We keep getting asked for a new folding plate camera for 9 x 12 cm glass plates. The buyers coat or buy dry plates, walk to the subject, and shoot from the hand or a tripod. Plan on 1,000 a year. Shut, it should fit a coat pocket: 175 x 125 x 65 mm at most, strap aside, and 1.3 kg without a holder. It must focus from infinity to two-thirds life size, with at least 15 mm of rise and 6 mm of shift either way. In the hand, people aim from waist or eye level and set distances down to 1.5 m without the ground glass.

Some things are fixed. We buy a matched 135 mm f/4.5 glass set and a 65 mm leaf shutter, 30 mm opening, M39 x 0.75 mount. Filters push on to 36.8 mm. Tripod screws are 3/8-16, for upright and sideways pictures. Metal holders have a 93 mm body, flanges 96 mm across and 1.2 mm thick, the plate's face 2 mm behind their front, and an 88 mm dark slide drawn upwards. At infinity the lens must stand square to the plate within half a degree. The front stays where it's left, and freeing it takes 20 N at most. Focus, rise and shift must push 5 N by fingertip. Nobody should be able to force it shut on the lens. It takes a 20 N hand in the middle of its open front edge, set for infinity, and a 35 N jerk on the strap. An uncovered plate mustn't fog in ten minutes of full sun, and damp hands mustn't rust it.

Factory cost should stay under €600, with special tooling under €20,000 in all. We're an ordinary instrument maker with machining, sheet-metal, finishing and assembly rooms. Casters, moulders, stampers, extruders, spring winders, leather workers, platers and optical houses are all within reach.

The designer's answer:

## What the numbers ask for

- Two-thirds life size needs 135 x 2/3 = 90 mm of extension beyond infinity.
- At infinity the lens stands about 135 mm from the plate, yet the shut case may be only 65 mm deep. The front must travel and fold.
- Four cases load the frame: 20 N down on the open front edge, 35 N on the strap, 5 N at each movement, and a user forcing the camera shut.
- €20,000 of tooling rules out most dies. Shapes must come from sheet, plate and bar.

## Getting 135 mm into 65 mm

| Choice | Taken | Alternative at the brief's limits | Why it loses |
|---|---|---|---|
| Body | Drop-down bed, bellows, front that slides into the shell | Rigid box | At least 135 mm deep |
| | | Front on crossed struts | Fixes one distance; 90 mm more would need a screw mount longer than the case is deep |
| Close focus | Slide that runs out past the bed | Rails fixed on the bed | The carriage's front edge is 93 mm from the hinge at infinity; a 170 mm bed leaves 77 mm |
| Focus drive | Two racks on one cross shaft | M4 screw | 114 / 0.7 = 163 turns |
| | | One rack at the side | At full travel 29 mm of slide is left in guides 70 mm apart, so it would skew |
| Shell | Folded sheet, welded corners | Die casting | I expect its die alone to use up the tooling money |
| | | Milled from solid | A 2.0 kg block, to leave about 120 g |

## Bed and struts

The bed swings on 2 mm pins low in the shell. Each side has a strut of two links, 42 and 36 mm between pivots. A spring pulls the knee 2.5 degrees past straight, against a dowel, so the bed stays open until both knees are pressed.

The struts pull about 30 mm from the hinge. The 20 N hand gives 20 x 147.5 / 29.9 = 99 N, or 49 N a side. The lower link is bowed 4.15 mm off its pivot line, so at mid-length it sees about 16 MPa of bending in its own plane and 4.5 MPa of tension.

The bed is aluminium because of the mass limit. A plate of 147.5 x 108 x 3.5 mm weighs about 150 g in aluminium and 470 g in brass.

## Not shutting it on the lens

On each side a sprung pawl hooks over the upper strut's nose and locks that knee; with one pawl alone, the other knee could be forced. Only the parked carriage, with the slide racked home, pushes both pawls' screws with its two arms and frees them. An open wire finder, or a raised lens, meets the shell before the carriage can park, so those mistakes are blocked too.

The carriage crosses from the slide to a short track inside the shell. Slide and track are hinged together, and that hinge falls in line with the bed's hinge only when the slide is home.

## Focusing and holding the front

The pinions have 15 teeth of module 0.4, so a turn moves the slide 18.8 mm and six turns cover its 114 mm. Pushing 5 N takes 15 N·mm, or 2.1 N at the rim of a 14 mm knob, before drag. A disc spring adds steady drag, and a small lever clamps the near knob.

A wedge lever holds the carriage. Its spring gives 2.0 N/mm x 5.65 mm = 11 N at 24 mm from the pivot, and the nose at 11.5 mm presses the rail with about 24 N. Pinching two rings frees it. A catch under the distance scale stops the carriage at infinity; slotted holes set it by 1.6 mm either way.

Rise and shift use M4 screws. Their shallow thread locks itself, so neither needs a clamp. The price is speed: 20 mm of rise takes 29 turns.

## Keeping light out

The leather bellows is glued to shell and lens panel. Its 21 open folds of 10.5 mm and 13 gathered folds of 8.6 mm hold about 330 mm, a little less at the shallow ends. Full draw needs 258 mm.

Grooved channels hold screen or holder against a foam band, 1.5 mm thick and squeezed to 1.1 mm. The screen's glass sits at the holder's 2 mm register.

## Pieces, materials and processes

| Pieces | Material | Process | What it asks of the shape |
|---|---|---|---|
| Shell | 5052 sheet, 1.52 mm | Laser cut, folded, TIG welded, painted | One wall thickness, bend radius equal to it |
| Bed, floor plate, standard, finder | 6061 | Milled, painted | Round inside corners |
| Slide, track | Brass, black | Milled; racks soldered to the slide | Deck and rails in one section |
| Carriage, clamp lever | Brass, nickelled | Milled | Pockets open from above or below |
| Struts | Half-hard 301 stainless sheet, 1.52 mm | Laser cut | Flat blanks, reamed pivots |
| Pawls, latch, brackets | Steel sheet | Laser cut, bent where needed, painted | Flat blanks, reamed pivots |
| Struts' foot pivots | Steel, nickelled | Turned in an offset collet, staked | Tail within the shoulder's outline |
| Racks, pinions | Brass; 303 stainless | Racks milled, pinions hobbed | Standard module |
| Knobs, lens cells | Brass | Turned | Thread reliefs; one cell serves both ends |
| Wire frame, loops | 301 stainless wire | Bent | One radius per piece |
| Coil springs | 301 stainless wire | Wound | Fewer coils than in carbon steel |
| Bellows | Leather, 0.3 mm | Lined, ribbed with card, seamed and pleated on a block | Shallower folds at the ends |
| Coverings | Leather, 0.5 mm | Laser or rule die | Rounded corners |
| Scale | Acrylic, 2 mm | Laser cut and engraved | Flat outline |

The slide is brass, in spite of its mass, because racks and hinge knuckle solder to it easily.

Bought: shutter and its ring, glasses, ground glass, mirror, level, holder, most screws, dowels, spring pins, solid rivets, metal washers, disc spring and E-clip.

## Order of assembly

1. Build the slide with its racks and track, then the finder and lens panel, then the carriage with clamp, standard and screws.
2. Fit slide, floor plate, shaft, knobs, front, scale and struts to the bed.
3. Fit channels, bushes, lugs, catch and pawls to the shell.
4. Screw in the floor plate, set the strut studs and hook the springs. Add leather and latch.
5. Glue in the bellows; mount shutter and lens.
6. Fit seal, back and rear sight; square the lens with the struts' foot pivots and lock them; set infinity and the pawls' screws.
7. Spring in the wire frame and add the strap.

## Check against the brief

- **Shut size:** met, 157 x 113 x 57 mm against 175 x 125 x 65, over strap lugs and release button. The back latch's tab also stands 4 mm above the roof.
- **Mass:** estimated at 1.1 to 1.2 kg; to be weighed.
- **Holder, shutter, filter and tripod sizes:** met. The channels leave 93.6 mm for the 93 mm body and 96.4 x 1.4 mm for the flanges, and the latch clears the 88 mm slide; the lens flange is bored for M39, and the cells measure 36.8 mm. There are two 3/8-16 bushes, one underneath and one in the side.
- **Focus range:** met, 114 / 135 = 0.84 life size against 0.67.
- **Rise and shift:** met, 20 mm for 15, and 8 mm either way for 6.
- **Aiming:** a mirror finder serves the waist and a wire frame the eye; framing to be tested.
- **Distance scale:** met. Lines run from infinity to 1.2 m, with figures in metres engraved beside them; the line for 1.5 m stands 135 x 135 / (1500 - 135) = 13.4 mm from infinity. The first lines are only 1.85 mm apart, so the figures are 1.5 mm high.
- **Square within half a degree:** to be tested. Strut pivots allow 0.17 degrees in all, the bed's hinge pins 0.06, the panel's grooves up to 0.18 and the slide 0.04. That leaves little for scatter in the bent shell and brackets. Just 0.1 mm there adds 0.1 / 29.9, or 0.19 degrees, and 0.45 + 0.19 = 0.64 is too much. So each strut's foot turns on an eccentric pivot. Its throw of 0.3 mm takes up 0.3 / 29.9, or 0.57 degrees, either way, and I expect less scatter than that. A screwdriver turns it, stiffly, until the lens is square to 0.5 - 0.45 = 0.05 degrees; a drop of wicking thread lock behind the bracket then holds it. Taking out the panel's play would ease that.
- **Front stays put; freed by 20 N:** to be tested. The spring asks 11 to 13 N, friction comes on top, and I estimate 15 N.
- **5 N by fingertip:** to be tested. Focusing takes 2.1 N at the knob, and the disc spring's drag comes on top: at half its travel, 74 N, friction of 0.15 on both sides at 2 mm radius adds 2 x 0.15 x 74 x 2 / 7 = 6 N, so it may have to be set looser. Rise and shift take 5 x 0.7 / 37.7 = 0.1 N at their knobs, and a few times that with friction.
- **Not forced shut:** a pawl locks each knee; to be tested by force. Upper and lower struts alike are half-hard 301 stainless, with over twice the yield point of mild steel.
- **20 N on the front edge:** the links are far from yield: the 1.57 mm step between them gives the upper one at most 49 x 1.57 / 1.93 = 40 MPa, and tension 6.5, against some 760; the brackets on the bed and the studs set in the shell wall are to be tested.
- **35 N on the strap:** to be tested.
- **Fogging:** to be tested.
- **Rust:** to be tested. Sweat gets through blacking, so the springs, spring pins, E-clip and all screws that would be blackened are stainless (but the brake's, which is nickelled), and so are the dowels that aren't soldered. Stainless wire is softer in shear, 70 GPa against 80, so the coils are fewer: 14 x 70 / 80, or 12, keep the clamp's spring at 2.0 N/mm. The zinc-plated screws and rivets and the plain steel rack pins are the weakest points. The pins must become brass, which solders too, and the rest stainless unless a sweat test clears them.
- **Cost and tooling:** not costed; both must be priced at 1,000 a year, against €600 and €20,000. The folded shell, plate-milled bed, laser-cut links and shared lens cell serve them.

In mild steel a lower strut might yield at some 18 N pushed sideways at the knee. Half-hard 301 raises that to 2 x 18 = 36 N or more (an estimate to be tested), and a hand can still push harder. The upper strut, 5 mm wide, is about as weak. Both links must be thicker, or guided sideways. Other weak spots still open: the carriage's end-stop screw has only the slide's 1.2 mm deck for its thread; its load must be worked out, and a second screw added if need be. The lens panel has 0.12 mm of play in its grooves and can rock, so a light spring must press it to one side.

design.py (build123d, millimetres) builds the pieces and their assembly, and ends with product, the parts list, where each made piece names the folder of its shop programs. Its other words: bodies: what moves as one, the first standing still; joins: how the copies of a body hold; joints: a tree, each at 0 in the pose drawn; flexible: thin and springy; stops: copies that meet at the end of a range; loops: pins that close a linkage; couples: gears, screws, belts and cables; followers: pushed along until they touch; springs: their two ends; order: each copy with the way it comes from, and how far; show: about six seconds of the product at work; beside: lies by the product; slings: cloth or cord fast to two bodies; bends: pressed aside as the other moves; in_place: wound, tied or threaded where it sits; limbs: a latch, tab or flap that bends as part of its piece; yearly: how many are made in a year; spec: the ratings, loads, sizes and flows of such a product; aside: pushed off its place meanwhile. Part 1 of 3:

FILE: design.py
"""Folding plate camera, 9 x 12 cm, open and drawn out to infinity."""
from math import acos, cos, pi, radians, sin, sqrt, tan

from build123d import *


# Shell: its front rim is x = 0, and the lens looks along +x
SHEET, LEATHER, SINK, M2, M2_CLEAR = 1.52, 0.5, 0.7, 2, 2.4
DEPTH, HALF, HEIGHT = 45, 54.5, 151.5
BACK, WALL, ROOF = SHEET - DEPTH, HALF - SHEET, HEIGHT - SHEET
AXIS_Z, GATE = 75, (84, 112)
TRIPOD_X, TRIPOD_Z, TRIPOD_THREAD, TRIPOD_PITCH, BUSH_D = -24, 76, 9.525, 25.4 / 16, 12  # 3/8-16 UNC tripod thread, ISO 1222
BUTTON_X, BUTTON_Z, BUTTON_D, BUTTON_PEG = -17.5, 142, 7.5, 3
CATCH_T, CATCH_Z, CATCH_TRAVEL, CATCH_RIVETS, HOOKS_Y = 0.76, ROOF - 1.6, 2.2, [(-6, -35), (-6, 35)], (-23, 16.5)
LATCH_T, LATCH_TRAVEL, LATCH_RIVETS, LATCH_TONGUE = 0.91, 3.7, [(-39, 34), (-39, 43)], (46.5, 49.5)
PAD_AT, PAD, SEAM_GAP = (-39, 47.4), (4.4, 4.4, 1), 0.1
TOOLING_X, TOOLING_Z, ENGRAVED = (-39.5, -9), (9, BUTTON_Z), (0.15, 0.3)
LUG_X, LUG_Y, LUG_LENGTH, LUG_EYE = -24.5, 50, 14, 3
LUG_HOLE, LUG_BORE, LUG_SCREW, LUG_TAP = 1.7, 4, 2.5, 3.9
LOOP_WIRE, LOOP_WIDTH, LOOP_HEIGHT, LOOP_LEAN = 1.6, 17.5, 16, (50, 4)
STRAP_T, STRAP_WIDTH, STRAP_FLARE, STRAP_EASE, STRAP_TAB = 2, 14, 10, 6, 10
FLOOR_SCREWS, SUNK_SCREW = [(x, s * 35.5) for x in (-33, -13) for s in (-1, 1)], 5

# Back: the screen and single metal holders for 90 x 120 mm plates, ISO 14548, have the same flanges and register
SCREEN, REGISTER, SEAL_T, SEAL_GAP, SEAL_WIDTH = (90, 120, 1.5), 2, 1.5, 1.1, 3
BACK_X, BACK_T, BACK_FLANGE, BACK_HALF, BACK_BODY, BACK_EAR, BACK_ENDS, BACK_LEAD = -DEPTH - SEAL_GAP, 6.35, 1.2, 48, 46.5, 49.7, (-71, HEIGHT + 0.3 - AXIS_Z), 0.7
CHANNEL_T, CHANNEL_Y, CHANNEL_OUT, CHANNEL_LENGTH, CHANNEL_SCREWS = 3.5, 50, 2, 136, (-55, 0, 55)
CLIP_T, CLIP_Z, CLIP_SEAT, GLASS_BACK = 0.38, 65, REGISTER + SCREEN[2] - 0.3, REGISTER + SCREEN[2]
WING_T, WING_FOLD, WING_GLUE, LID_T, LID_KNUCKLE, LID_PIN = 0.5, (8, 57), 4.5, 0.91, 38, 20
LID_Z = GLASS_BACK + 4 * WING_T
LID_HINGE, LID_CRANK, KNUCKLE_FLOOR = (71.5, BACK_T / 2), 45, 1  # the hood's pins lie in the middle of the frame's thickness
HOLDER_T, HOLDER_AT, DARK_SLIDE = 5, (-102, 132), (88, 0.5)
SIGHT_T, SIGHT_Z, SIGHT_PIN = 1.52, 10.5, (CHANNEL_OUT + 1, CHANNEL_OUT + 1)

# Bed and focusing slide
HINGE_Z, PIN_D, BED_LENGTH, BED_HALF, BED_TOP = 4, 2, 147.5, 54, 4
PIN_PRESS, PIN_SOLDER, PIN_RUN, PIN_FREE = (PIN_D + play for play in (-0.02, 0.05, 0.03, 0.1))
KNUCKLE, KNUCKLE_Y, FLOOR_RIBS, ARM_Y = 2.2, (41.3, 46.5), (-38, -8.8), 12
RIB_IN, RIB_OUT, RIB_TOP, TONGUE_OUT, TONGUE_Z = 33.1, 38, 12.5, 35, (9.8, 11.2)
SLIDE_HALF, GUIDE_Y, GUIDE_Z = RIB_IN - 0.1, TONGUE_OUT + 0.1, (TONGUE_Z[0] - 0.05, TONGUE_Z[1] + 0.05)
DECK_Z, RAIL_Y, RAIL_TOP, DOVETAIL = (8.8, 10), 27.5, 13, 60
SLIDE_LENGTH, TRACK_END, TRACK_LIP, FOCUS_TRAVEL, DRAW = 142.9, -9.2, 1.8, 114, 30  # racked and drawn past infinity, the extension is 279
LIP_X, LIP_HALF, LIP_TOP, LEDGE_X, LEDGE_Z = (140.8, 145.3), 27.5, 8.6, 143.4, 7.5
SHAFT_X, SHAFT_Z, SHAFT_D, SHAFT_LENGTH = 138.2, 7, 3, 100  # the knobs are level with the bed's underside
SHAFT_BEARING, PINION_BORE, SHAFT_FLAT, DISC_GAP = SHAFT_D + 0.1, SHAFT_D + 0.03, 0.4, 0.4
MODULE, TEETH, PINION_WIDTH, RACK_Y, RACK_WIDTH, RACK_BACK = 0.4, 15, 2.8, 30.2, 3.3, 1.7
PITCH_Z, RACK_PITCH = SHAFT_Z + MODULE * TEETH / 2, pi * MODULE
RACK_GAPS = 98
RACK_X = SHAFT_X - (RACK_GAPS - 3.5) * RACK_PITCH
RACK_PINS = [(RACK_X - PIN_D / 2, s * RACK_Y) for s in (-1, 1)]  # both racks butt on these, and so are in step
FOCUS_KNOB = dict(d=14, length=10.9, neck=5.5, neck_length=3.45, flutes=20)
SMALL_KNOB = dict(d=12, length=11.5, neck=5.8, neck_length=3, flutes=18)
FLUTE_D, FLUTE_DEPTH, GRUB_D, GRUB_Z, KNOB_SEAT = 2.381, 0.4, 2.5, 3, (SMALL_KNOB["neck"] + 0.1, SMALL_KNOB["neck_length"] + 0.2)
BRAKE_AT, BRAKE_T, BRAKE_WIDTH, BRAKE_TOP, BRAKE_PRELOAD, BRAKE_SWING, BRAKE_SCREW = (116, -46.5), 0.61, 4, 10.3, 0.3, 25.5, 3
WAVE_T, WAVE_GAP = 0.5, 0.8  # wave washers are drawn flat, in the gap that their screws are set to
SCALE_X, SCALE_Y, SCALE_Z, SCALE_T, TICK_SPAN = (82, 107), (38.4, 46.3), 10.4, 2, (3.6, 4.8)
LEAF_T, LEAF_SEAT, LEAF_DIP, LEAF_SCREWS, LEAF_SET = 0.91, (42, 56), 4, [(45.5, 43.9), (52.5, 43.9)], 1.6  # the infinity catch, under the scale
LEAF_Z, TOOTH_X, TOOTH_TOP = SCALE_Z - LEAF_T, (85.8, 91.5), 14.3
POINTER_X, FOCAL, DISTANCES = 85, 135, (1e9, 10000, 5000, 3000, 2000, 1500, 1200)
SCALE_TICKS = [POINTER_X - SCALE_X[0] + FOCAL**2 / (d - FOCAL) for d in DISTANCES]
FIGURES, FIGURE_SIZE, FIGURE_Y = ("8", "10", "5", "3", "2", "1.5", "1.2"), (0.9, 1.35), 5.2  # metres; the eight lies on its side, for infinity
STROKES = {  # left, low, right and high end of each stroke, in widths and half heights
    "0": [(0, 0, 1, 0), (0, 2, 1, 2), (0, 0, 0, 2), (1, 0, 1, 2)],
    "1": [(1, 0, 1, 2)],
    "2": [(0, 2, 1, 2), (1, 1, 1, 2), (0, 1, 1, 1), (0, 0, 0, 1), (0, 0, 1, 0)],
    "3": [(0, 2, 1, 2), (0, 1, 1, 1), (0, 0, 1, 0), (1, 0, 1, 2)],
    "5": [(0, 2, 1, 2), (0, 1, 0, 2), (0, 1, 1, 1), (1, 0, 1, 1), (0, 0, 1, 0)],
    "8": [(-1, 0.5, 1, 0.5), (-1, 1.5, 1, 1.5), (-1, 0.5, -1, 1.5), (0, 0.5, 0, 1.5), (1, 0.5, 1, 1.5)],
    ".": [(0.75, 0, 1, 0.3)],
}
BED_RIVETS, RIVET_HOLE, RIVET_SEAT = [(x, s * 49.5) for s in (-1, 1) for x in (6.5, 34, 62)], 2.1, 4

FOOT, LOWER, UPPER, STRUT_ANGLE, KNEE_SET, PAST_STRAIGHT = (50, 11.5), 42, 36, 27.5, 0.6, 2.5
UPPER_ANGLE = STRUT_ANGLE + KNEE_SET
FOOT_THROW, FOOT_WAY = 0.3, Vector(sin(radians(STRUT_ANGLE)), 0, cos(radians(STRUT_ANGLE)))  # the foot's eccentric pivot is drawn at the middle of its setting
FOOT_HOLE = (FOOT[0] + FOOT_THROW * FOOT_WAY.X, FOOT[1] + FOOT_THROW * FOOT_WAY.Z)
KNEE = (FOOT[0] - LOWER * cos(radians(STRUT_ANGLE)), FOOT[1] + LOWER * sin(radians(STRUT_ANGLE)))
STUD = (KNEE[0] - UPPER * cos(radians(UPPER_ANGLE)), KNEE[1] + UPPER * sin(radians(UPPER_ANGLE)))
STRUT_EAR, EAR_ANGLE, STRUT_NOSE, NOSE_ANGLE = 10, -12, 14, 10
EAR = (STUD[0] - STRUT_EAR * cos(radians(EAR_ANGLE)), STUD[1] + STRUT_EAR * sin(radians(EAR_ANGLE)))
POST, STOP_PIN = (-30, 14.8), (LOWER + 7.5, -3.5 - 7.5 * tan(radians(PAST_STRAIGHT)))
UPPER_Y, LOWER_Y, BRACKET_Y = 50.6, 49.03, 47.45
RIVET_HEAD, SHOULDER, PIVOT_D, SHOULDER_D, TAIL_D, WASHER_T, POST_HEAD, POST_TAIL = 7, 1.65, 4, 3.97, 3, 0.8, 4.5, 2

# Closing interlock: a pawl hooks over each upper strut's nose, until an arm of the parked carriage pushes its screw
PAWL_T, PAWL_PIVOT, PAWL_SWING, PAWL_TAB, PAWL_SCREW, PAWL_SCREW_X = 1.9, (-32, 5.8), 4.5, -20.7, (40.2, 12.8), -19.7
PAWL_HOOK = STUD[1] + STRUT_NOSE * sin(radians(NOSE_ANGLE)) + 2.55

# Carriage and standard
PARK, CARRIAGE_HALF, CARRIAGE_EDGE, CARRIAGE_PLATE, CARRIAGE_Z = 103, 28.5, RAIL_Y - 0.08, RAIL_TOP + 0.1, (10.05, 14.6)
CARRIAGE_X = (BACK + PARK + 0.3, 93)
GRIP_X, GRIP_Y, GRIP_Z, GRIP_D, GRIP_BORE, GRIP_WIDTH, SADDLE = 89.4, 17, 21.7, 14, 9, 3.6, (3.9, 6.6)
CLAMP_Z, CLAMP_ROOF, CLAMP_RIVETS, CLAMP_PIN, NOSE_X, PINCH = (11.25, 12.65), 12.7, [(64.5, -19.5), (81.7, -19), (81.7, 4)], 3, 76, 2
CLAMP_SPRING_AT, CLAMP_SEAT = (88.6, -12.15, sum(CLAMP_Z) / 2), -1.5
STANDARD_X, STANDARD_T, STANDARD_EDGES, POST_IN, POST_OUT, POST_TOP, FOOT_HALF = 71.5, 11, (2, 3), 33, 43.5, (110.5, 108.5), 31
SOLE_Z, WAY_WIDTH, WAY_TOP, WAY_PLAY, SHIFT_Z, SHIFT = 14.65, 7, 16.4, (0.03, 0.1), 21.2, 8
KEY_Y, KEY_LENGTH, KEY_FOOT, KEY_SCREW, KEY_HEAD, LEAD_IN = 14.5, 15, 12.95, 3, 6.7, (1.5, 0.4)
SCREW_D, SCREW_PITCH, SHIFT_ROD, NUT_D, NUT_END, SHIFT_NUT, RISE_NUT = 4, 0.7, 80, 6.5, 3.6, 14.2, 9.6
NUT_SEAT, SHIFT_BORE, RISE_BORE, SLOT_WIDTH, SLOT_DEPTH = NUT_D + 0.03, SCREW_D + 0.3, SCREW_D + 0.1, 1.2, 0.6
RISE_Y, RISE, NUT_Z, POCKET_TOP = -38, (-2, 20), 80, 105
POCKET_FLOOR = NUT_Z + RISE[0] - NUT_D / 2
GROOVE_Y, GROOVE_END, GROOVE_R, PANEL_TONGUE, TONGUE_IN = 34.3, 51.5, 10, 2, 32.6

# Lens panel, shutter, lens and finders
PANEL_T, PANEL_HEIGHT, PANEL_SCREWS_R = 2.28, 64, 26.6
PANEL_X = STANDARD_X - PANEL_T / 2
GROOVE_X = (-PANEL_T / 2 - 0.06, PANEL_TONGUE - PANEL_T / 2 + 0.06)
FLANGE_D, FLANGE_X, FLANGE_T = 77, 77.2, 2
FLANGE_WEB, FLANGE_BOSS, RING_ROOM = 2.8, 59, 46
SHUTTER_X, SHUTTER_D, SHUTTER_FACE = FLANGE_X + FLANGE_T, 65, 86.2
MOUNT_THREAD, MOUNT_PITCH, CELL_THREAD, RING_THREAD, FINE_PITCH = 39, 0.75, 35, 34, 0.5  # mount and cell seats of a size 1 shutter, with the small cell tubes of a dial-set one
CELL_D, CELL_LENGTH, CELL_SPIGOT, CELL_SEATS = 36.8, 7.5, 3.4, (88.5, 68.5)  # seat for 36.8 mm push-on filters
GLASS_D, GLASS_Z, PUPIL, RING_T = 32, (2, 5.3), 30, 2.2
# With glasses of index 1.62 these radii give f = 135, and a focus on the ground glass at the infinity stop; the cemented faces are left off
FRONT_R, MIDDLE_R, REAR_R = 44, 107, 134
SPEED_DIAL, MODE_DIAL, LEVERS = (0, 30), (-25.5, 0), {"cock": 14, "release": 230, "iris": 250}
BLADE_PIVOT, BLADE_SWING, BLADE_X = 24, 38, 80.6
FINDER_HALF, FINDER_FACE, FINDER_Z, FINDER_TOP_X, FINDER_SCREWS = 11.5, 83, 129.5, 71.6, [(-6, 110.4), (6, 110.4)]
FRAME_WIRE, FRAME_HINGE, FRAME_X, FRAME_OUT, FRAME_Z = 1.5, (71, POST_OUT + 0.8), 51, 126, (30, 143)
EYES_Z, EYE_D, EYE_BORE, EYE_DEPTH, EYE_SEAT, EYE_SHANK, CRANKS_Z = 13, 4, FRAME_WIRE + 0.1, 0.8, POST_OUT - 0.6, (2.5, 2.5), 23
PEEP = ((FRAME_HINGE[1] + FRAME_OUT) / 2 - CHANNEL_Y, sum(FRAME_Z) / 2 - AXIS_Z - SIGHT_Z)
HOOK_WIRE, HOOK_Y, HOOK_Z = 1.2, (-18, -13.5), 106.8  # its legs are set in epoxy, in holes with room for the scatter of the bend
PLEAT_PITCH, OPEN_FOLDS, GATHERED_FOLDS, PLEAT_DEPTH, PLEAT_CORNER = 4.5, 21, 13, (9.5, 8.5), (3.5, 6.5)  # pairs are for open and gathered folds
SKIN, CREST, VALLEY = 0.3, (0.5, 1.0), (1.4, 0.9)  # the leather's thickness; pairs are inside and outside
BELLOWS_REAR, BELLOWS_MOUTH = (47.5, 60), 23  # half sizes of the flanges that are cemented to wall and panel

ADD, CUT = Mode.ADD, Mode.SUBTRACT
X, Y, Z = Vector(1, 0, 0), Vector(0, 1, 0), Vector(0, 0, 1)
SIDES = (-1, 1)


def outline(corners):
    """A face through corners (u, v) or (u, v, radius)."""
    with BuildSketch() as s:
        make_face(Wire.make_polygon([c[:2] for c in corners]).edges())
        for u, v, r in (c for c in corners if len(c) == 3):
            fillet(s.vertices().sort_by_distance((u, v))[0], r)
    return s.sketch


def both(half):
    """The corners of an outline that is symmetric in u."""
    return half + [(-c[0], *c[1:]) for c in half[::-1]]


def prism(axis, face, span, mode=ADD):
    """Extrudes a face or corners over a span of the axis; u, v are y, z for X; x, z for Y; x, y for Z."""
    plane = Plane.YZ if axis == X else Plane.XZ if axis == Y else Plane.XY
    face = outline(face) if isinstance(face, list) else face
    extrude(Pos(axis * min(span)) * (plane * face), abs(span[1] - span[0]), dir=axis, mode=mode)


def block(x, y, z, mode=ADD, r=0):
    prism(Z, [(u, v, r) if r else (u, v) for u, v in ((x[0], y[0]), (x[1], y[0]), (x[1], y[1]), (x[0], y[1]))], z, mode)


def disc(u, v, d):
    return Pos(u, v) * Face(Wire.make_circle(d / 2))


def holes(axis, places, d, span):
    for u, v in places:
        prism(axis, disc(u, v, d), span, CUT)


def slot(a, b, width):
    with BuildSketch() as s:
        SlotCenterPoint((Vector(a) + Vector(b)) / 2, b, width)
    return s.sketch


def along(at, axis, x=None):
    """Places a piece with its own z along the axis."""
    return Plane(at, x_dir=x, z_dir=axis).location


def countersink(at, inward, d):
    add(along(at, inward) * Solid.make_cone(d / 2 + SINK, d / 2, SINK), mode=CUT)


def turned(profile):
    """A round piece about z, from its half section (r, z)."""
    with BuildPart() as p:
        revolve(Plane.XZ * outline(profile), Axis.Z)
    return p.part


def drilled(at, inward, d, depth):
    """A blind hole that ends in the drill's point."""
    point = depth + d / 2 * tan(radians(31))
    add(along(at, inward) * Solid.revolve(Face(Wire.make_polygon([(0, 0, 0), (d / 2, 0, 0), (d / 2, 0, depth), (0, 0, point)])), 360, Axis.Z), mode=CUT)


def tube(outer, inner, length):
    return turned([(inner / 2, 0), (outer / 2, 0), (outer / 2, length), (inner / 2, length)])


def lens(d, edge, sag, rim=0, under=0):
    """Curved above by sag, and below by under, within a flat rim."""
    with BuildPart() as p:
        with BuildSketch(Plane.XZ):
            with BuildLine():
                r = d / 2 - rim
                Line((0, edge + sag), (0, -under))
                TangentArc((0, -under), (r, 0), tangent=(1, 0)) if under else Line((0, 0), (r, 0))
                Polyline((r, 0), *[(d / 2, 0), (d / 2, edge)] * bool(rim), (r, edge))
                TangentArc((0, edge + sag), (r, edge), tangent=(1, 0))
            make_face()
        revolve(axis=Axis.Z)
    return p.part


def sagitta(radius, d):
    return radius - sqrt(radius**2 - d**2 / 4)


def strip(start, heading, moves, t):
    """The edge of a bent strip: a move is a length, or (angle, inner radius)."""
    with BuildSketch() as s:
        with BuildLine():
            at, way = Vector(start), X.rotate(Axis.Z, heading)
            for m in moves:
                e = JernArc(at, way, m[1] + t / 2, m[0]) if isinstance(m, tuple) else Line(at, at + way * m)
                at, way = e @ 1, e % 1
        trace(line_width=t)
    return s.sketch


def bent(corners, r):
    with BuildLine() as path:
        FilletPolyline(*corners, radius=r)
    return path.wire()


def wire(path, d):
    with BuildPart() as p:
        with BuildSketch(Plane(path @ 0, z_dir=path % 0)):
            Circle(d / 2)
        sweep(path=path)
    return p.part


def flute(d, count, span, cutter=FLUTE_D, depth=FLUTE_DEPTH):
    r = (d + cutter) / 2 - depth
    holes(Z, [(r * cos(2 * pi * k / count), r * sin(2 * pi * k / count)) for k in range(count)], cutter, span)


def slant(z):
    """How far a dovetail leans over a height."""
    return z / tan(radians(DOVETAIL))


# ---------------------------------------------------------------- shell and its fittings

FLAP_X = (2 * SHEET + 1 - DEPTH, 0)


def shell_tray():
    """Folded from one blank."""
    r = 2 * SHEET
    with BuildPart() as p:
        fold = lambda width: [DEPTH - r, (90, SHEET), width - 2 * r, (90, SHEET), DEPTH - r]
        prism(Z, strip((0, HALF - SHEET / 2), 180, fold(2 * HALF), SHEET), (r, HEIGHT - r))
        prism(Y, strip((0, HEIGHT - SHEET / 2), 180, fold(HEIGHT), SHEET), (r - HALF, HALF - r))
        for s in SIDES:
            block(FLAP_X, (s * WALL, s * HALF), (LEATHER, HEIGHT - LEATHER))
        for z in (0, ROOF):
            block(FLAP_X, (SEAM_GAP - WALL, WALL - SEAM_GAP), (z, z + SHEET))
        prism(X, both([(GATE[0] / 2, AXIS_Z - GATE[1] / 2, 3), (GATE[0] / 2, AXIS_Z + GATE[1] / 2, 3)]), (-DEPTH, BACK), CUT)
        for at, inward, d, kind in shell_holes():
            add(along(at, inward) * Solid.make_cylinder(d / 2, SHEET), mode=CUT)
            if kind == "sunk":
                countersink(at, inward, d)
    return p.part


def make_shell():
    # The tray is clamped square on a block, and its four corner seams are TIG welded and dressed flush
    with BuildPart() as p:
        add(shell_tray())
        for s in SIDES:
            for z in ((LEATHER, SHEET), (ROOF, HEIGHT - LEATHER)):
                block(FLAP_X, (s * (WALL - SEAM_GAP), s * WALL), z)
    return p.part

def shell_holes():
    """Mouth, direction, diameter and kind of each drilled hole."""
    return [
        ((TRIPOD_X, -HALF, TRIPOD_Z), Y, BUSH_D, "sunk"), ((TRIPOD_X, 0, 0), Z, BUSH_D, "sunk"),
        ((BUTTON_X, -HALF, BUTTON_Z), Y, BUTTON_D + 0.2, "plain"),
        *[((x, s * HALF, z), Y * -s, d, "sunk") for s in SIDES for (x, z), d in ((STUD, TAIL_D), (POST, POST_TAIL))],
        *[((PAWL_PIVOT[0], s * HALF, PAWL_PIVOT[1]), Y * -s, TAIL_D, "sunk") for s in SIDES],
        *[((x, y, HEIGHT), -Z, TAIL_D, "sunk") for x, y in CATCH_RIVETS],
        *[((x, y, HEIGHT), -Z, TAIL_D, "plain") for x, y in LATCH_RIVETS],
        *[((LUG_X, s * LUG_Y, HEIGHT), -Z, 2.7, "plain") for s in SIDES],
        *[((x, y, 0), Z, M2_CLEAR, "sunk") for x, y in FLOOR_SCREWS],
        *[((BACK, s * CHANNEL_Y, AXIS_Z + z), -X, M2_CLEAR, "sunk") for s in SIDES for z in CHANNEL_SCREWS],
    ]


def make_shell_leather():
    with BuildPart() as p:
        side = HEIGHT - 2 * LEATHER
        prism(X, strip((HALF + LEATHER / 2, LEATHER), 90, [side, (90, LEATHER), 2 * (HALF - LEATHER), (90, LEATHER), side], LEATHER), (0.7 - DEPTH, 0))
        holes(Y, [(TRIPOD_X, TRIPOD_Z)], BUSH_D + 2, (-HALF - 1, -HALF))
        holes(Y, [(BUTTON_X, BUTTON_Z)], BUTTON_D + 0.7, (-HALF - 1, -HALF))
        block((PAD_AT[0] - 2.3, PAD_AT[0] + 2.3), (LATCH_RIVETS[0][1] - 2.3, PAD_AT[1] + 2.3), (HEIGHT, HEIGHT + 1), CUT, 0.5)
        for s in SIDES:
            block((LUG_X - LUG_LENGTH / 2 - 0.4, LUG_X + LUG_LENGTH / 2 + 0.4), (s * LUG_Y - 2.7, s * LUG_Y + 2.7), (HEIGHT, HEIGHT + 1), CUT, 0.5)
            # the tooled border line
            inner, outer = (outline([(TOOLING_X[i] + SIDES[i] * w, TOOLING_Z[k] + SIDES[k] * w) for i, k in ((0, 0), (1, 0), (1, 1), (0, 1))]) for w in (-ENGRAVED[0] / 2, ENGRAVED[0] / 2))
            prism(Y, outer - inner, (s * (HALF + LEATHER - ENGRAVED[1]), s * (HALF + LEATHER)), CUT)
    return p.part


def make_tripod_bush():
    """Its neck has a straight knurl, which bites into the wall against turning, and is flared into the countersink."""
    r, bore = BUSH_D / 2, TRIPOD_THREAD / 2
    return turned([(bore, 0), (r + SINK, 0), (r, SINK), (r, SHEET), (r + 1.1, SHEET), (r + 1.1, 6.5), (bore, 6.5)])


def rivet(head, d, shoulder, tail, flush, sheet=SHEET):
    """A shoulder rivet as set: the shoulder seats on z = 0, and the tail passes down through one sheet."""
    r = tail / 2
    end = [(r, SINK - sheet), (r + SINK, -sheet), (0, -sheet)] if flush else [(r, -sheet), (r + 0.7, -sheet), (r + 0.5, -sheet - 0.5), (0, -sheet - 0.5)]
    return turned([(0, shoulder + 0.6), (head / 2 - 0.2, shoulder + 0.6), (head / 2, shoulder + 0.4), (head / 2, shoulder), (d / 2, shoulder), (d / 2, 0), (r, 0), *end])


def make_pivot_rivet():
    return rivet(RIVET_HEAD, SHOULDER_D, SHOULDER, TAIL_D, False)


def make_foot_pivot():
    """A pivot rivet with its tail off centre; turned by its slot, it sets the strut's reach, and so squares the lens."""
    r, head, top = SHOULDER_D / 2, RIVET_HEAD / 2, SHOULDER + 0.6
    with BuildPart() as p:
        add(turned([(0, 0), (r, 0), (r, SHOULDER), (head, SHOULDER), (head, top - 0.2), (head - 0.2, top), (0, top)]))
        prism(Z, disc(FOOT_THROW, 0, TAIL_D), (-SHEET, 0))
        prism(Z, disc(FOOT_THROW, 0, TAIL_D + 1.2), (-SHEET - 0.5, -SHEET))
        block((-RIVET_HEAD, RIVET_HEAD), (-0.4, 0.4), (top - 0.4, top), CUT)
    return p.part


def make_catch_rivet():
    return rivet(RIVET_HEAD, SHOULDER_D, CATCH_T + WASHER_T + 0.2, TAIL_D, True)

def make_strut_stud():
    return rivet(RIVET_HEAD, SHOULDER_D, SHEET + WASHER_T + 0.2, TAIL_D, True)


def make_spring_post():
    return rivet(POST_HEAD, 3, 3.4, POST_TAIL, True)


def make_button():
    r, top = BUTTON_D / 2, 5.4
    return turned([(0, -CATCH_T), (BUTTON_PEG / 2, -CATCH_T), (BUTTON_PEG / 2, 0), (r + 0.9, 0), (r + 0.9, 0.8), (r, 0.8), (r, top, 1.4), (0, top)])


def make_catch():
    # Slides under the roof
    tab, knee, r = 0.8 - WALL, 0.8 - WALL + 5 * CATCH_T, 4 * CATCH_T
    left, right, span = BUTTON_X - 3.5, BUTTON_X + 3.5, (CATCH_Z, CATCH_Z + CATCH_T)
    hooks = [c for y in HOOKS_Y for c in ((-5.5, y, 0.4), (-3.3, y), (-3.3, y - 1.4), (-3.1, y - 1.4), (-0.2, y + 0.2), (-0.2, y + 4, 0.5), (-5.5, y + 4, 0.4))]
    with BuildPart() as p:
        prism(Z, [(left, knee), (right, knee), (right, -41, 1), (-2, -41, 1), (-2, -31, 1), (-5.5, -31, 0.5), *hooks, (-5.5, 29, 0.5), (-2, 29, 1), (-2, 38.8, 1),
                  (BUTTON_X + 0.7, 38.8), (BUTTON_X + 0.7, 46), (BUTTON_X - 0.7, 46), (BUTTON_X - 0.7, 38.8), (left, 38.8, 1), (left, 32, 1), (right, 27, 2), (right, -29, 2), (left, -34, 2)], span)
        prism(X, strip((knee, CATCH_Z + CATCH_T / 2), 180, [(90, r), CATCH_Z - r - BUTTON_Z + 4], CATCH_T), (left, right))
        holes(Y, [(BUTTON_X, BUTTON_Z)], BUTTON_PEG + 0.1, (tab, knee))
        for x, y in CATCH_RIVETS:
            prism(Z, slot((x, y - CATCH_TRAVEL + 0.1), (x, y - 0.1), PIVOT_D + 0.2), span, CUT)
    return p.part


def make_latch():
    """Its tongue lies over the back's ear, beside the dark slide's way; it slides outward to free it, and drags on its felt pad."""
    z, (inner, outer), end = HEIGHT + SHOULDER - LATCH_T, LATCH_TONGUE, LATCH_RIVETS[0][1] - LATCH_TRAVEL - 3.6
    with BuildPart() as p:
        prism(Z, [(-48, outer, 0.5), (-48, inner, 0.5), (-43.5, inner, 0.6), (-43.5, end, 3), (-35.2, end, 3), (-35.2, outer, 2)], (z, z + LATCH_T))
        prism(X, strip((outer, z + LATCH_T / 2), 0, [(90, LATCH_T), 2], LATCH_T), (-44.5, -38.5))
        for x, y in LATCH_RIVETS:
            prism(Z, slot((x, y - LATCH_TRAVEL + 0.1), (x, y - 0.1), PIVOT_D + 0.2), (z, z + LATCH_T), CUT)
    return p.part


def make_latch_pad():
    with BuildPart() as p:
        block((-PAD[0] / 2, PAD[0] / 2), (-PAD[1] / 2, PAD[1] / 2), (0, PAD[2]), r=0.5)
    return p.part


def make_handle_lug():
    with BuildPart() as p:
        prism(X, both([(2.4, 0), (2.4, LUG_EYE + 2.4, 2.3)]), (-LUG_LENGTH / 2, LUG_LENGTH / 2))
        for s in SIDES:
            holes(X, [(0, LUG_EYE)], LUG_HOLE, (s * (LUG_LENGTH / 2 - LUG_BORE), s * LUG_LENGTH / 2))
        holes(Z, [(0, 0)], LUG_SCREW, (0, LUG_TAP))
    return p.part


def loop_path():
    w = LOOP_WIDTH / 2
    return bent([(-3.5, 0, 0), (-w, 0, 0), (-w, 0, LOOP_HEIGHT), (w, 0, LOOP_HEIGHT), (w, 0, 0), (3.5, 0, 0)], LOOP_WIRE)


def make_handle_loop():
    return wire(loop_path(), LOOP_WIRE)


LOOP_TOPS = [Vector(LUG_X, s * (LUG_Y - LOOP_HEIGHT * sin(radians(a))), HEIGHT + LUG_EYE + LOOP_HEIGHT * cos(radians(a))) for s, a in zip(SIDES, LOOP_LEAN)]
FLARE = radians(STRAP_FLARE)
STRAP_RUN = (STRAP_T * cos(FLARE) - (STRAP_EASE + STRAP_T) * (1 - cos(FLARE)) - 0.02) / sin(FLARE)
STRAP_MIDDLE = (LOOP_TOPS[1] - LOOP_TOPS[0]).length + LOOP_WIRE - 2 * (STRAP_T + STRAP_RUN * cos(FLARE) + (STRAP_EASE + 2 * STRAP_T) * sin(FLARE))
STRAP_RIVETS = [(0, s * (STRAP_MIDDLE - STRAP_TAB) / 2) for s in SIDES]


def make_handle():
    """Each end is folded round its loop and riveted."""
    end = [(STRAP_FLARE, STRAP_EASE), STRAP_RUN, (-180 - 2 * STRAP_FLARE, STRAP_T), STRAP_RUN, (STRAP_FLARE, STRAP_EASE), STRAP_TAB]
    with BuildPart() as p:
        prism(X, strip((STRAP_TAB - STRAP_MIDDLE / 2, -STRAP_T / 2 - 0.04), 180, end[::-1] + [STRAP_MIDDLE] + end, STRAP_T), (-STRAP_WIDTH / 2, STRAP_WIDTH / 2))
        holes(Z, STRAP_RIVETS, RIVET_HOLE, (-2 * STRAP_T, 2 * STRAP_T))
    return p.part


# ---------------------------------------------------------------- back

CHANNEL_IN, CHANNEL_WAY, CHANNEL_GROOVE = BACK_BODY + 0.3 - CHANNEL_Y, BACK_HALF + 0.2 - CHANNEL_Y, (SEAL_GAP - 0.2, SEAL_GAP + BACK_FLANGE)
CHANNEL_SECTION = [(CHANNEL_OUT, 0), (CHANNEL_OUT, CHANNEL_T), (CHANNEL_IN, CHANNEL_T), (CHANNEL_IN, CHANNEL_GROOVE[1]), (CHANNEL_WAY, CHANNEL_GROOVE[1]),
                   (CHANNEL_WAY, CHANNEL_GROOVE[0]), (CHANNEL_IN, CHANNEL_GROOVE[0]), (CHANNEL_IN, 0)]


def make_channel():
    with BuildPart() as p:
        prism(X, CHANNEL_SECTION, (-CHANNEL_LENGTH / 2, CHANNEL_LENGTH / 2))
        holes(Z, [(x, 0) for x in (*CHANNEL_SCREWS, SIGHT_Z)], M2, (0, CHANNEL_T))
    return p.part


def make_light_seal():
    """A narrow band of soft, velvet-faced foam, which presses the back's flanges on the channels' lips."""
    with BuildPart() as p:
        with BuildSketch():
            RectangleRounded(GATE[0] + 2 * SEAL_WIDTH, GATE[1] + 2 * SEAL_WIDTH, 3 + SEAL_WIDTH)
            RectangleRounded(*GATE, 3, mode=CUT)
        extrude(amount=SEAL_T)
    return p.part


def back_blank(t):
    """What screen and holder share: flanges for the channels, ears that rest on them, and a lead-in for the seal."""
    (foot, top), ear = BACK_ENDS, CHANNEL_LENGTH / 2
    with BuildPart() as p:
        prism(Z, both([(BACK_HALF, foot, 3), (BACK_HALF, ear), (BACK_EAR, ear), (BACK_EAR, top, 1)]), (0, t))
        prism(X, [(foot, 0), (foot + BACK_LEAD, 0), (foot, BACK_LEAD)], (-BACK_HALF, BACK_HALF), CUT)
        for s in SIDES:
            holes(Z, [(s * BACK_HALF, ear - 1.7)], 3.4, (0, t))
            block((s * BACK_BODY, s * BACK_EAR), (foot, ear - 1.7), (BACK_FLANGE, t), CUT)
    return p.part


def screen_blank():
    with BuildPart() as p:
        add(back_blank(BACK_T))
        block((-GATE[0] / 2, GATE[0] / 2), (-GATE[1] / 2, GATE[1] / 2), (0, BACK_T), CUT, 3.5)
        chamfer(p.faces().sort_by(Axis.Z)[0].inner_wires()[0].edges(), BACK_LEAD)
    return p.part


def make_screen_frame():
    (w, h), wide, end, (pin_y, pin_z) = (SCREEN[0] / 2 + 0.5, SCREEN[1] / 2 + 1), (-BACK_EAR, BACK_EAR), CLIP_Z + 3.3, LID_HINGE
    with BuildPart() as p:
        add(screen_blank())
        # seats of the wings, the clips and the glass
        block(wide, (-end, end), (GLASS_BACK, BACK_T), CUT)
        for s in SIDES:
            block(wide, (s * (h - 3), s * end), (CLIP_SEAT, BACK_T), CUT)
        block((-w, w), (-h, h), (REGISTER, BACK_T), CUT, 1.7)
        holes(Z, [(0, s * CLIP_Z) for s in SIDES], M2, (0, BACK_T))
        # the lid's rest, with a notch for a finger; and room for its knuckle, under the bar that stops it open
        block(wide, (BACK_ENDS[0], -end), (LID_Z, BACK_T), CUT)
        block((-10, 10), (BACK_ENDS[0], -end), (CLIP_SEAT, BACK_T), CUT)
        block((-LID_KNUCKLE - 1.8, LID_KNUCKLE + 1.8), (end, pin_y + LID_Z + LID_T - pin_z + 0.05), (KNUCKLE_FLOOR, BACK_T), CUT, 1.7)
        holes(X, [(pin_y, pin_z)], PIN_PRESS, wide)
    return p.part


def make_hood_lid():
    """Shuts over the glass, and swings up to shade it; its knuckle is cranked down to two slotted spring pins, which drag in the curl and hold it either way."""
    foot, shoulder, w, r, (pin_y, pin_z) = BACK_ENDS[0], CLIP_Z + 2, BACK_BODY, PIN_PRESS / 2, LID_HINGE
    slope = (LID_Z - r - pin_z) / sin(radians(LID_CRANK))
    with BuildPart() as p:
        prism(X, strip((foot, LID_Z + LID_T / 2), 0, [pin_y - slope * cos(radians(LID_CRANK)) - foot, (-LID_CRANK, r), slope, (-280, r)], LID_T), (-w, w))
        prism(Z, both([(w, foot, 3), (w, shoulder, 2), (LID_KNUCKLE, shoulder, 0.5), (LID_KNUCKLE, BACK_ENDS[1])]), (0, 2 * BACK_T), Mode.INTERSECT)
    return p.part


def make_hood_wing():
    """A leather side of the hood, folded double about the y axis; its slanted edges are glued to frame and lid."""
    (top, foot), margin = WING_FOLD, WING_GLUE * sqrt(2)
    with BuildPart() as p:
        prism(Y, strip((foot + margin, -1.5 * WING_T), 180, [foot + margin, (-180, WING_T), foot + margin], WING_T), (-foot, -top))
        prism(Z, [(-2, -top), (top + margin, -top), (foot + margin, -foot, 1), (-2, -foot)], (-2, 2), Mode.INTERSECT)
    return p.part


def make_screen_clip():
    """The glass stands proud of the frame, and lifts both arms."""
    with BuildPart() as p:
        prism(Z, both([(17, 3, 2), (17, -8, 1), (12, -8, 1), (12, -3, 1)]), (0, CLIP_T))
        holes(Z, [(0, 0)], M2_CLEAR, (0, CLIP_T))
    return p.part


def make_ground_glass():
    with BuildPart() as p:
        Box(*SCREEN, align=(Align.CENTER, Align.CENTER, Align.MIN))
    return p.part


def make_plate_holder():
    top = BACK_ENDS[1]
    with BuildPart() as p:
        add(back_blank(HOLDER_T))
        block((-GATE[0] / 2, GATE[0] / 2), (-GATE[1] / 2, GATE[1] / 2), (0, DARK_SLIDE[1]), CUT, 3)
        block((-DARK_SLIDE[0] / 2, DARK_SLIDE[0] / 2), (top, top + 5), (DARK_SLIDE[1], 2 * DARK_SLIDE[1]))
    return p.part


def make_rear_sight():
    # Swings out level with the middle of the wire frame, and folds down along the channel; its pin stops it both ways
    with BuildPart() as p:
        with BuildSketch():
            add([slot((0, 0), PEEP, 5.6), slot((0, 0), SIGHT_PIN, 4.4), disc(*PEEP, 8)])
            add([disc(0, 0, M2 + 0.1), disc(*SIGHT_PIN, PIN_PRESS), disc(*PEEP, 5.5)], mode=CUT)
        extrude(amount=SIGHT_T)
    return p.part


# ---------------------------------------------------------------- bed, struts and focusing

def guides(x):
    """The two grooved ribs that the slide's tongues run in."""
    for s in SIDES:
        block(x, (s * RIB_IN, s * RIB_OUT), (BED_TOP, RIB_TOP))
        block(x, (s * RIB_IN, s * GUIDE_Y), GUIDE_Z, CUT)


def make_floor_plate():
    # Guides the parking track, and carries the bed's hinge
    knuckle = (RIB_OUT + 0.2, KNUCKLE_Y[0] - 0.1)
    with BuildPart() as p:
        half = [(FLOOR_RIBS[0], RIB_OUT), (-6.5, RIB_OUT, 1.7), (-3.4, knuckle[1]), (KNUCKLE, knuckle[1]), (KNUCKLE, knuckle[0]), (-1.2, knuckle[0], 1.3), (-1.2, 14), (-33.5, 14, 7)]
        prism(Z, half + [(x, -y, *r) for x, y, *r in half[::-1]], (SHEET, BED_TOP))
        guides(FLOOR_RIBS)
        for s in SIDES:
            block((-KNUCKLE, KNUCKLE), [s * y for y in knuckle], (BED_TOP, HINGE_Z + KNUCKLE))
        holes(Y, [(0, HINGE_Z)], PIN_RUN, (-HALF, HALF))
        holes(Z, FLOOR_SCREWS, M2, (0, SUNK_SCREW + 2))
    return p.part


def make_bed():
    notch, (inner, outer), low = SHAFT_X - FOCUS_KNOB["d"] / 2 - 0.5, KNUCKLE_Y, HINGE_Z - KNUCKLE
    with BuildPart() as p:
        half = [(0.3, RIB_OUT), (4.2, RIB_OUT, 1.3), (4.2, inner, 1.3), (-KNUCKLE, inner), (-KNUCKLE, outer), (1.2, outer, 1.3), (1.2, BED_HALF, 0.5),
                (notch, BED_HALF, 1), (notch, 41.2, 1.3), (BED_LENGTH, 41.2, 1)]
        prism(Z, half + [(x, -y, *r) for x, y, *r in half[::-1]], (LEATHER, BED_TOP))
        block((-5, 3.2), (-14, 14), (0, BED_TOP), CUT, 1.7)
        guides((0.3, SLIDE_LENGTH))
        for s in SIDES:
            # hinge knuckle, and a window that lets the pinion in
            block((-KNUCKLE, KNUCKLE), (s * inner, s * outer), (BED_TOP, HINGE_Z + KNUCKLE))
            prism(Y, [(-3, 0), (0.3, 0), (0.3, low), (-KNUCKLE, low, 2), (-KNUCKLE, HINGE_Z + 0.1), (-3, HINGE_Z + 0.1)], (s * (inner - 1), s * (outer + 2)), CUT)
            holes(Y, [(0, HINGE_Z)], PIN_PRESS, (s * inner, s * HALF))
            block((SHAFT_X - 4.5, SHAFT_X + 4.5), (s * (RACK_Y - 2), s * (RACK_Y + 2)), (0, BED_TOP), CUT, 1.7)
        holes(Z, BED_RIVETS, RIVET_HOLE, (0, BED_TOP))
        holes(Z, BED_RIVETS, RIVET_SEAT, (0, LEATHER + SHEET))
        # the track's arms run in this recess, and stop at its end
        block((-5, FOCUS_TRAVEL + 2), (-14, 14), (low, BED_TOP), CUT, 1.7)
        # front lip, with the ledge that the catch holds
        block(LIP_X, (-LIP_HALF, LIP_HALF), (BED_TOP, LIP_TOP))
        block((LEDGE_X, LIP_X[1]), (-LIP_HALF, LIP_HALF), (BED_TOP, LEDGE_Z), CUT)
        for y in HOOKS_Y:
            block(LIP_X, (y - 0.1, y + 4.4 + CATCH_TRAVEL), (BED_TOP, LIP_TOP), CUT)
        # seat and stop of the infinity catch, and room for the disc spring
        block(LEAF_SEAT, (RIB_OUT, SCALE_Y[1]), (BED_TOP, LEAF_Z))
        block((SCALE_X[1] - 7, SCALE_X[1]), (RIB_OUT, SCALE_Y[1]), (BED_TOP, LEAF_Z - 0.05 - (SCALE_X[1] - LEAF_SEAT[1]) * sin(radians(LEAF_DIP))))
        holes(Z, LEAF_SCREWS, M2, (0, LEAF_Z))
        block((SHAFT_X - 5.5, BED_LENGTH + 5), (RIB_OUT - DISC_GAP, 45), (SHAFT_Z - 4.2, RIB_TOP), CUT, 1.3)
        holes(Y, [(SHAFT_X, SHAFT_Z)], SHAFT_BEARING, (-RIB_OUT, RIB_OUT))
        holes(Z, [BRAKE_AT], BRAKE_SCREW, (0, BED_TOP))
    return p.part


def make_bed_leather():
    with BuildPart() as p:
        half = [(1.5, BED_HALF - 1, 1), (SHAFT_X - 8.5, BED_HALF - 1, 1), (SHAFT_X - 8.5, 40.2, 1), (BED_LENGTH - 1, 40.2, 1)]
        prism(Z, half + [(x, -y, r) for x, y, r in half[::-1]], (0, LEATHER))
    return p.part

def rails(x):
    """The section of slide and track: a deck between dovetail rails, with a tongue outside each."""
    side = SLIDE_HALF
    prism(X, both([(side, DECK_Z[0]), (side, TONGUE_Z[0]), (TONGUE_OUT, TONGUE_Z[0]), (TONGUE_OUT, TONGUE_Z[1]), (side, TONGUE_Z[1]), (side, RAIL_TOP),
                   (RAIL_Y - slant(2.6), RAIL_TOP), (RAIL_Y - slant(2.6), DECK_Z[1] + 2.6), (RAIL_Y, DECK_Z[1])]), x)


STOP_D, STOP_LENGTH, STOP_WAY, KEY_HOLE = 2.5, 3, 3.7, 2.5  # the end stop is a set screw, flush with the deck below, that runs in a blind groove under the carriage
KEY_ACCESS = [(STANDARD_X, s * KEY_Y) for s in SIDES]  # racked out, these let a hexagon key reach the way keys' screws
STOP_STUD, STOP_ROOM = (CARRIAGE_X[1] + STOP_D / 2, 22.2), DECK_Z[0] + STOP_LENGTH + 0.2


def make_slide():
    with BuildPart() as p:
        rails((0, SLIDE_LENGTH))
        block((-1.5, 0), (-6, 6), DECK_Z)
        prism(Z, [(104, -4, 2), (135.5, -11, 2), (135.5, 11, 2), (104, 4, 2)], DECK_Z, CUT)
        for s in SIDES:
            block((0, SLIDE_LENGTH), (s * (RACK_Y - RACK_WIDTH / 2 - 0.05), s * (RACK_Y + RACK_WIDTH / 2 + 0.05)), (DECK_Z[0], PITCH_Z + RACK_BACK), CUT)
            prism(Z, [(100, s * 10, 1.7), (133, s * 18.5, 1.7), (133, s * 24, 1.7), (120, s * 24, 1.7), (117, s * 19.5, 1.7), (100, s * 18, 1.7)], DECK_Z, CUT)
            block((-5, 3.5), (s * 6, s * 13.5), DECK_Z, CUT, 1.7)
            block((SLIDE_LENGTH - 3, SLIDE_LENGTH + 5), (s * 17, s * 24), DECK_Z, CUT, 1.7)
        holes(Z, KEY_ACCESS, KEY_HOLE, DECK_Z)
        holes(Z, [STOP_STUD], STOP_D, DECK_Z)
        holes(Z, RACK_PINS, PIN_SOLDER, (DECK_Z[0], RAIL_TOP))
    return p.part


def make_slide_knuckle():
    # Hinges the slide to the track, in line with the bed's hinge when it is racked home
    with BuildPart() as p:
        prism(Y, [(5, DECK_Z[0]), (-2, DECK_Z[0]), (-2, HINGE_Z - 2, 1.9), (2, HINGE_Z - 2, 1.9), (2, HINGE_Z + 1.7, 1.3), (5, HINGE_Z + 1.7)], (-6, 6))
        holes(Y, [(0, HINGE_Z)], PIN_PRESS, (-6, 6))
    return p.part


def make_track():
    # It follows the slide out in focusing; the carriage parks against its lip, and so reaches the pawls only with the slide home
    with BuildPart() as p:
        rails((BACK, TRACK_END))
        block((BACK, BACK + TRACK_LIP), (-6, 6), (DECK_Z[1], RAIL_TOP))
        for s in SIDES:
            prism(Y, [(-15, DECK_Z[0]), (-15, HINGE_Z - 2), (2, HINGE_Z - 2), (2, HINGE_Z + 2), (TRACK_END, HINGE_Z + 2), (TRACK_END, DECK_Z[0])], (s * 6.2, s * ARM_Y))
        holes(Y, [(0, HINGE_Z)], PIN_FREE, (-ARM_Y, ARM_Y))
    return p.part


BACKLASH, FLANK = 0.04, radians(20)


def make_rack():
    """Its pitch line lies on the x axis, and its teeth point down."""
    with BuildPart() as p:
        width = lambda z: RACK_PITCH / 4 + BACKLASH / 2 - z * tan(FLANK)
        gap = [(s * width(z), z) for s, z in ((-1, -MODULE), (-1, 1.25 * MODULE), (1, 1.25 * MODULE), (1, -MODULE))]
        teeth = [((k + 0.5) * RACK_PITCH + u, z) for k in range(RACK_GAPS) for u, z in gap]
        length = RACK_GAPS * RACK_PITCH
        prism(Y, [(0, RACK_BACK), (0, -MODULE), *teeth, (length, -MODULE), (length, RACK_BACK)], (-RACK_WIDTH / 2, RACK_WIDTH / 2))
    return p.part


def flatted(d):
    """The shaft's section, with its flat toward -x."""
    return disc(0, 0, d) & Pos(SHAFT_FLAT, 0) * Face.make_rect(d, d + 1)

def make_pinion():
    pitch = MODULE * TEETH / 2
    base, involute = pitch * cos(FLANK), lambda a: tan(a) - a
    half = lambda r: (RACK_PITCH / 2 - BACKLASH) / (2 * pitch) + involute(FLANK) - involute(acos(min(1, base / r)))
    with BuildPart() as p:
        with BuildSketch():
            Circle(pitch - 1.25 * MODULE)
            with BuildLine(mode=Mode.PRIVATE) as tooth:
                flanks = [[(r * cos(half(r)), s * r * sin(half(r))) for r in (base, pitch, pitch + MODULE)] for s in SIDES]
                for f in flanks:
                    ThreePointArc(*f)
                Line(flanks[0][2], flanks[1][2])
                Polyline(flanks[0][0], (0, 0), flanks[1][0])
            with PolarLocations(0, TEETH):
                add(Face(tooth.wire()))
            add(flatted(PINION_BORE), mode=CUT)
        extrude(amount=PINION_WIDTH / 2, both=True)
    return p.part


def pin(d, length, chamfer=None):
    r, c = d / 2, chamfer or d / 10
    return turned([(0, 0), (r - c, 0), (r, c), (r, length - c), (r - c, length), (0, length)])


def make_focus_shaft():
    # The flat drives both pinions in step, and takes the knobs' set screws
    with BuildPart() as p:
        add(pin(SHAFT_D, SHAFT_LENGTH))
        block((-SHAFT_D, SHAFT_FLAT - SHAFT_D / 2), (-SHAFT_D, SHAFT_D), (0, SHAFT_LENGTH), CUT)
    return p.part


def knob_blank(bore, depth, d, length, neck, neck_length, flutes, recess=0):
    """The grip stands on z = 0, with the neck below it."""
    top = [(LEVEL_SEAT / 2, length), (LEVEL_SEAT / 2, length - recess), (0, length - recess)] if recess else [(0, length)]
    tip = [(0, depth + bore * 0.3), (bore / 2, depth)]
    return turned([*tip, (bore / 2, -neck_length), (neck / 2 - 0.3, -neck_length), (neck / 2, 0.3 - neck_length), (neck / 2, 0), (d / 2, 0), (d / 2, length - 0.3), (d / 2 - 0.3, length), *top])


def knob(blank, d, length, flutes, **_):
    with BuildPart() as p:
        add(blank)
        flute(d, flutes, (0, length))
        holes(X, [(0, GRUB_Z)], GRUB_D, (0, d))
    return p.part


KNOB_BORES = {"focus": (SHAFT_D + 0.03, 9), "shift": (SCREW_D + 0.1, 9.3), "rise": (SCREW_D + 0.03, 6)}
LEVEL_D, LEVEL_SEAT, LEVEL_T = 9, 9.1, 2.5


def make_focus_knob():
    return knob(knob_blank(*KNOB_BORES["focus"], **FOCUS_KNOB), **FOCUS_KNOB)


def make_shift_knob():
    return knob(knob_blank(*KNOB_BORES["shift"], **SMALL_KNOB), **SMALL_KNOB)


def make_rise_knob():
    return knob(knob_blank(*KNOB_BORES["rise"], **SMALL_KNOB, recess=LEVEL_T), **SMALL_KNOB)


def make_focus_brake():
    """The focus clamp: a springy lever whose flat tip snaps past centre on to the near knob's rim; swung in to the rib, it is off."""
    (x, y), ramp, r, foot = BRAKE_AT, 55, 4 * BRAKE_T, 3.7
    slope = (BRAKE_TOP - BED_TOP - BRAKE_T - (2 * r + BRAKE_T) * (1 - cos(radians(ramp)))) / sin(radians(ramp))
    crown = SHAFT_X - FOCUS_KNOB["d"] / 2 + BRAKE_PRELOAD - r - BRAKE_T - x - foot - (2 * r + BRAKE_T) * sin(radians(ramp)) - slope * cos(radians(ramp))
    with BuildPart() as p:
        prism(Y, strip((x, BED_TOP + BRAKE_T / 2), 0, [foot, (ramp, r), slope, (-ramp, r), crown, (-90, r), 2], BRAKE_T), (y - BRAKE_WIDTH / 2, y + BRAKE_WIDTH / 2))
        prism(Z, disc(x, y, 8), (BED_TOP, BED_TOP + BRAKE_T))
        holes(Z, [BRAKE_AT], BRAKE_SCREW + 0.1, (0, RIB_TOP))
    return p.part


def make_infinity_catch():
    # Its tooth stops the carriage's pointer, dips when the scale is pressed, and lets the pointer ride back over it
    (inner, outer), (rear, front), r = SCALE_Y, TOOTH_X, 2 * LEAF_T
    knee, foot = inner + LEAF_T + r, SCALE_Z + r
    with BuildPart() as p:
        block((LEAF_SEAT[0] - 1, SCALE_X[1]), (knee, outer), (LEAF_Z, SCALE_Z), r=1)
        prism(X, strip((knee, LEAF_Z + LEAF_T / 2), 180, [(-90, r)], LEAF_T), TOOTH_X)
        prism(Y, [(rear, foot), (front, foot), (front, foot + 0.2), (rear + 1, TOOTH_TOP), (rear, TOOTH_TOP)], (inner, inner + LEAF_T))
        for x, y in LEAF_SCREWS:
            prism(Z, slot((x - LEAF_SET, y), (x + LEAF_SET, y), M2 + 0.2), (LEAF_Z, SCALE_Z), CUT)
    return p.part


def make_distance_scale():
    length, width, tooth = SCALE_X[1] - SCALE_X[0], SCALE_Y[1] - SCALE_Y[0], TOOTH_X[1] + 0.5 - SCALE_X[0]
    with BuildPart() as p:
        prism(Z, [(0, 3.3, 0.5), (tooth, 3.3, 0.5), (tooth, 0, 0.5), (length, 0, 0.5), (length, width, 0.5), (0, width, 0.5)], (0, SCALE_T))
        e, cut, (w, h) = ENGRAVED[0] / 2, (SCALE_T - ENGRAVED[1], SCALE_T), FIGURE_SIZE
        for x, figure in zip(SCALE_TICKS, FIGURES):
            block((x - e, x + e), TICK_SPAN, cut, CUT)
            # the figures are upright to an eye behind the camera, and so run toward -y
            y = FIGURE_Y
            for c in figure[::-1]:
                for left, low, right, high in STROKES[c]:
                    block((x + (low - 1) * h / 2 - e, x + (high - 1) * h / 2 + e), (y + (1 - right) * w - e, y + (1 - left) * w + e), cut, CUT)
                y += 0.55 if c == "." else w + 0.35
    return p.part


def strut_bracket(s):
    x, z = FOOT
    knee = BRACKET_Y + SHEET + 1.25
    with BuildPart() as p:
        prism(Z, [(u, s * v, *r) for u, v, *r in [(3, 46.5, 1), (x - 6.5, 46.5, 0.5), (x - 6.5, knee + 0.5), (x - 5, knee + 0.5), (x - 5, knee), (x + 5, knee), (x + 5, knee + 0.5), (x + 6.5, knee + 0.5),
                                                    (x + 6.5, 46.5, 0.5), (66, 46.5, 2), (66, 52.5, 2), (3, 52.5, 1)]], (BED_TOP, BED_TOP + SHEET))
        prism(X, strip((s * knee, BED_TOP + SHEET / 2), 90 + 90 * s, [(-90 * s, 1.25), 1], SHEET), (x - 5, x + 5))
        prism(Y, [(x - 5, 7), (x + 5, 7), (x + 5, z + 4.5, 4.4), (x - 5, z + 4.5, 4.4)], (s * BRACKET_Y, s * (BRACKET_Y + SHEET)))
        holes(Y, [FOOT_HOLE], TAIL_D, (s * 47, s * 50))
        holes(Z, BED_RIVETS, RIVET_HOLE, (0, 6))
    return p.part


def make_near_bracket():
    return strut_bracket(-1)


def make_far_bracket():
    # The far strut mirrors the near one
    return strut_bracket(1)
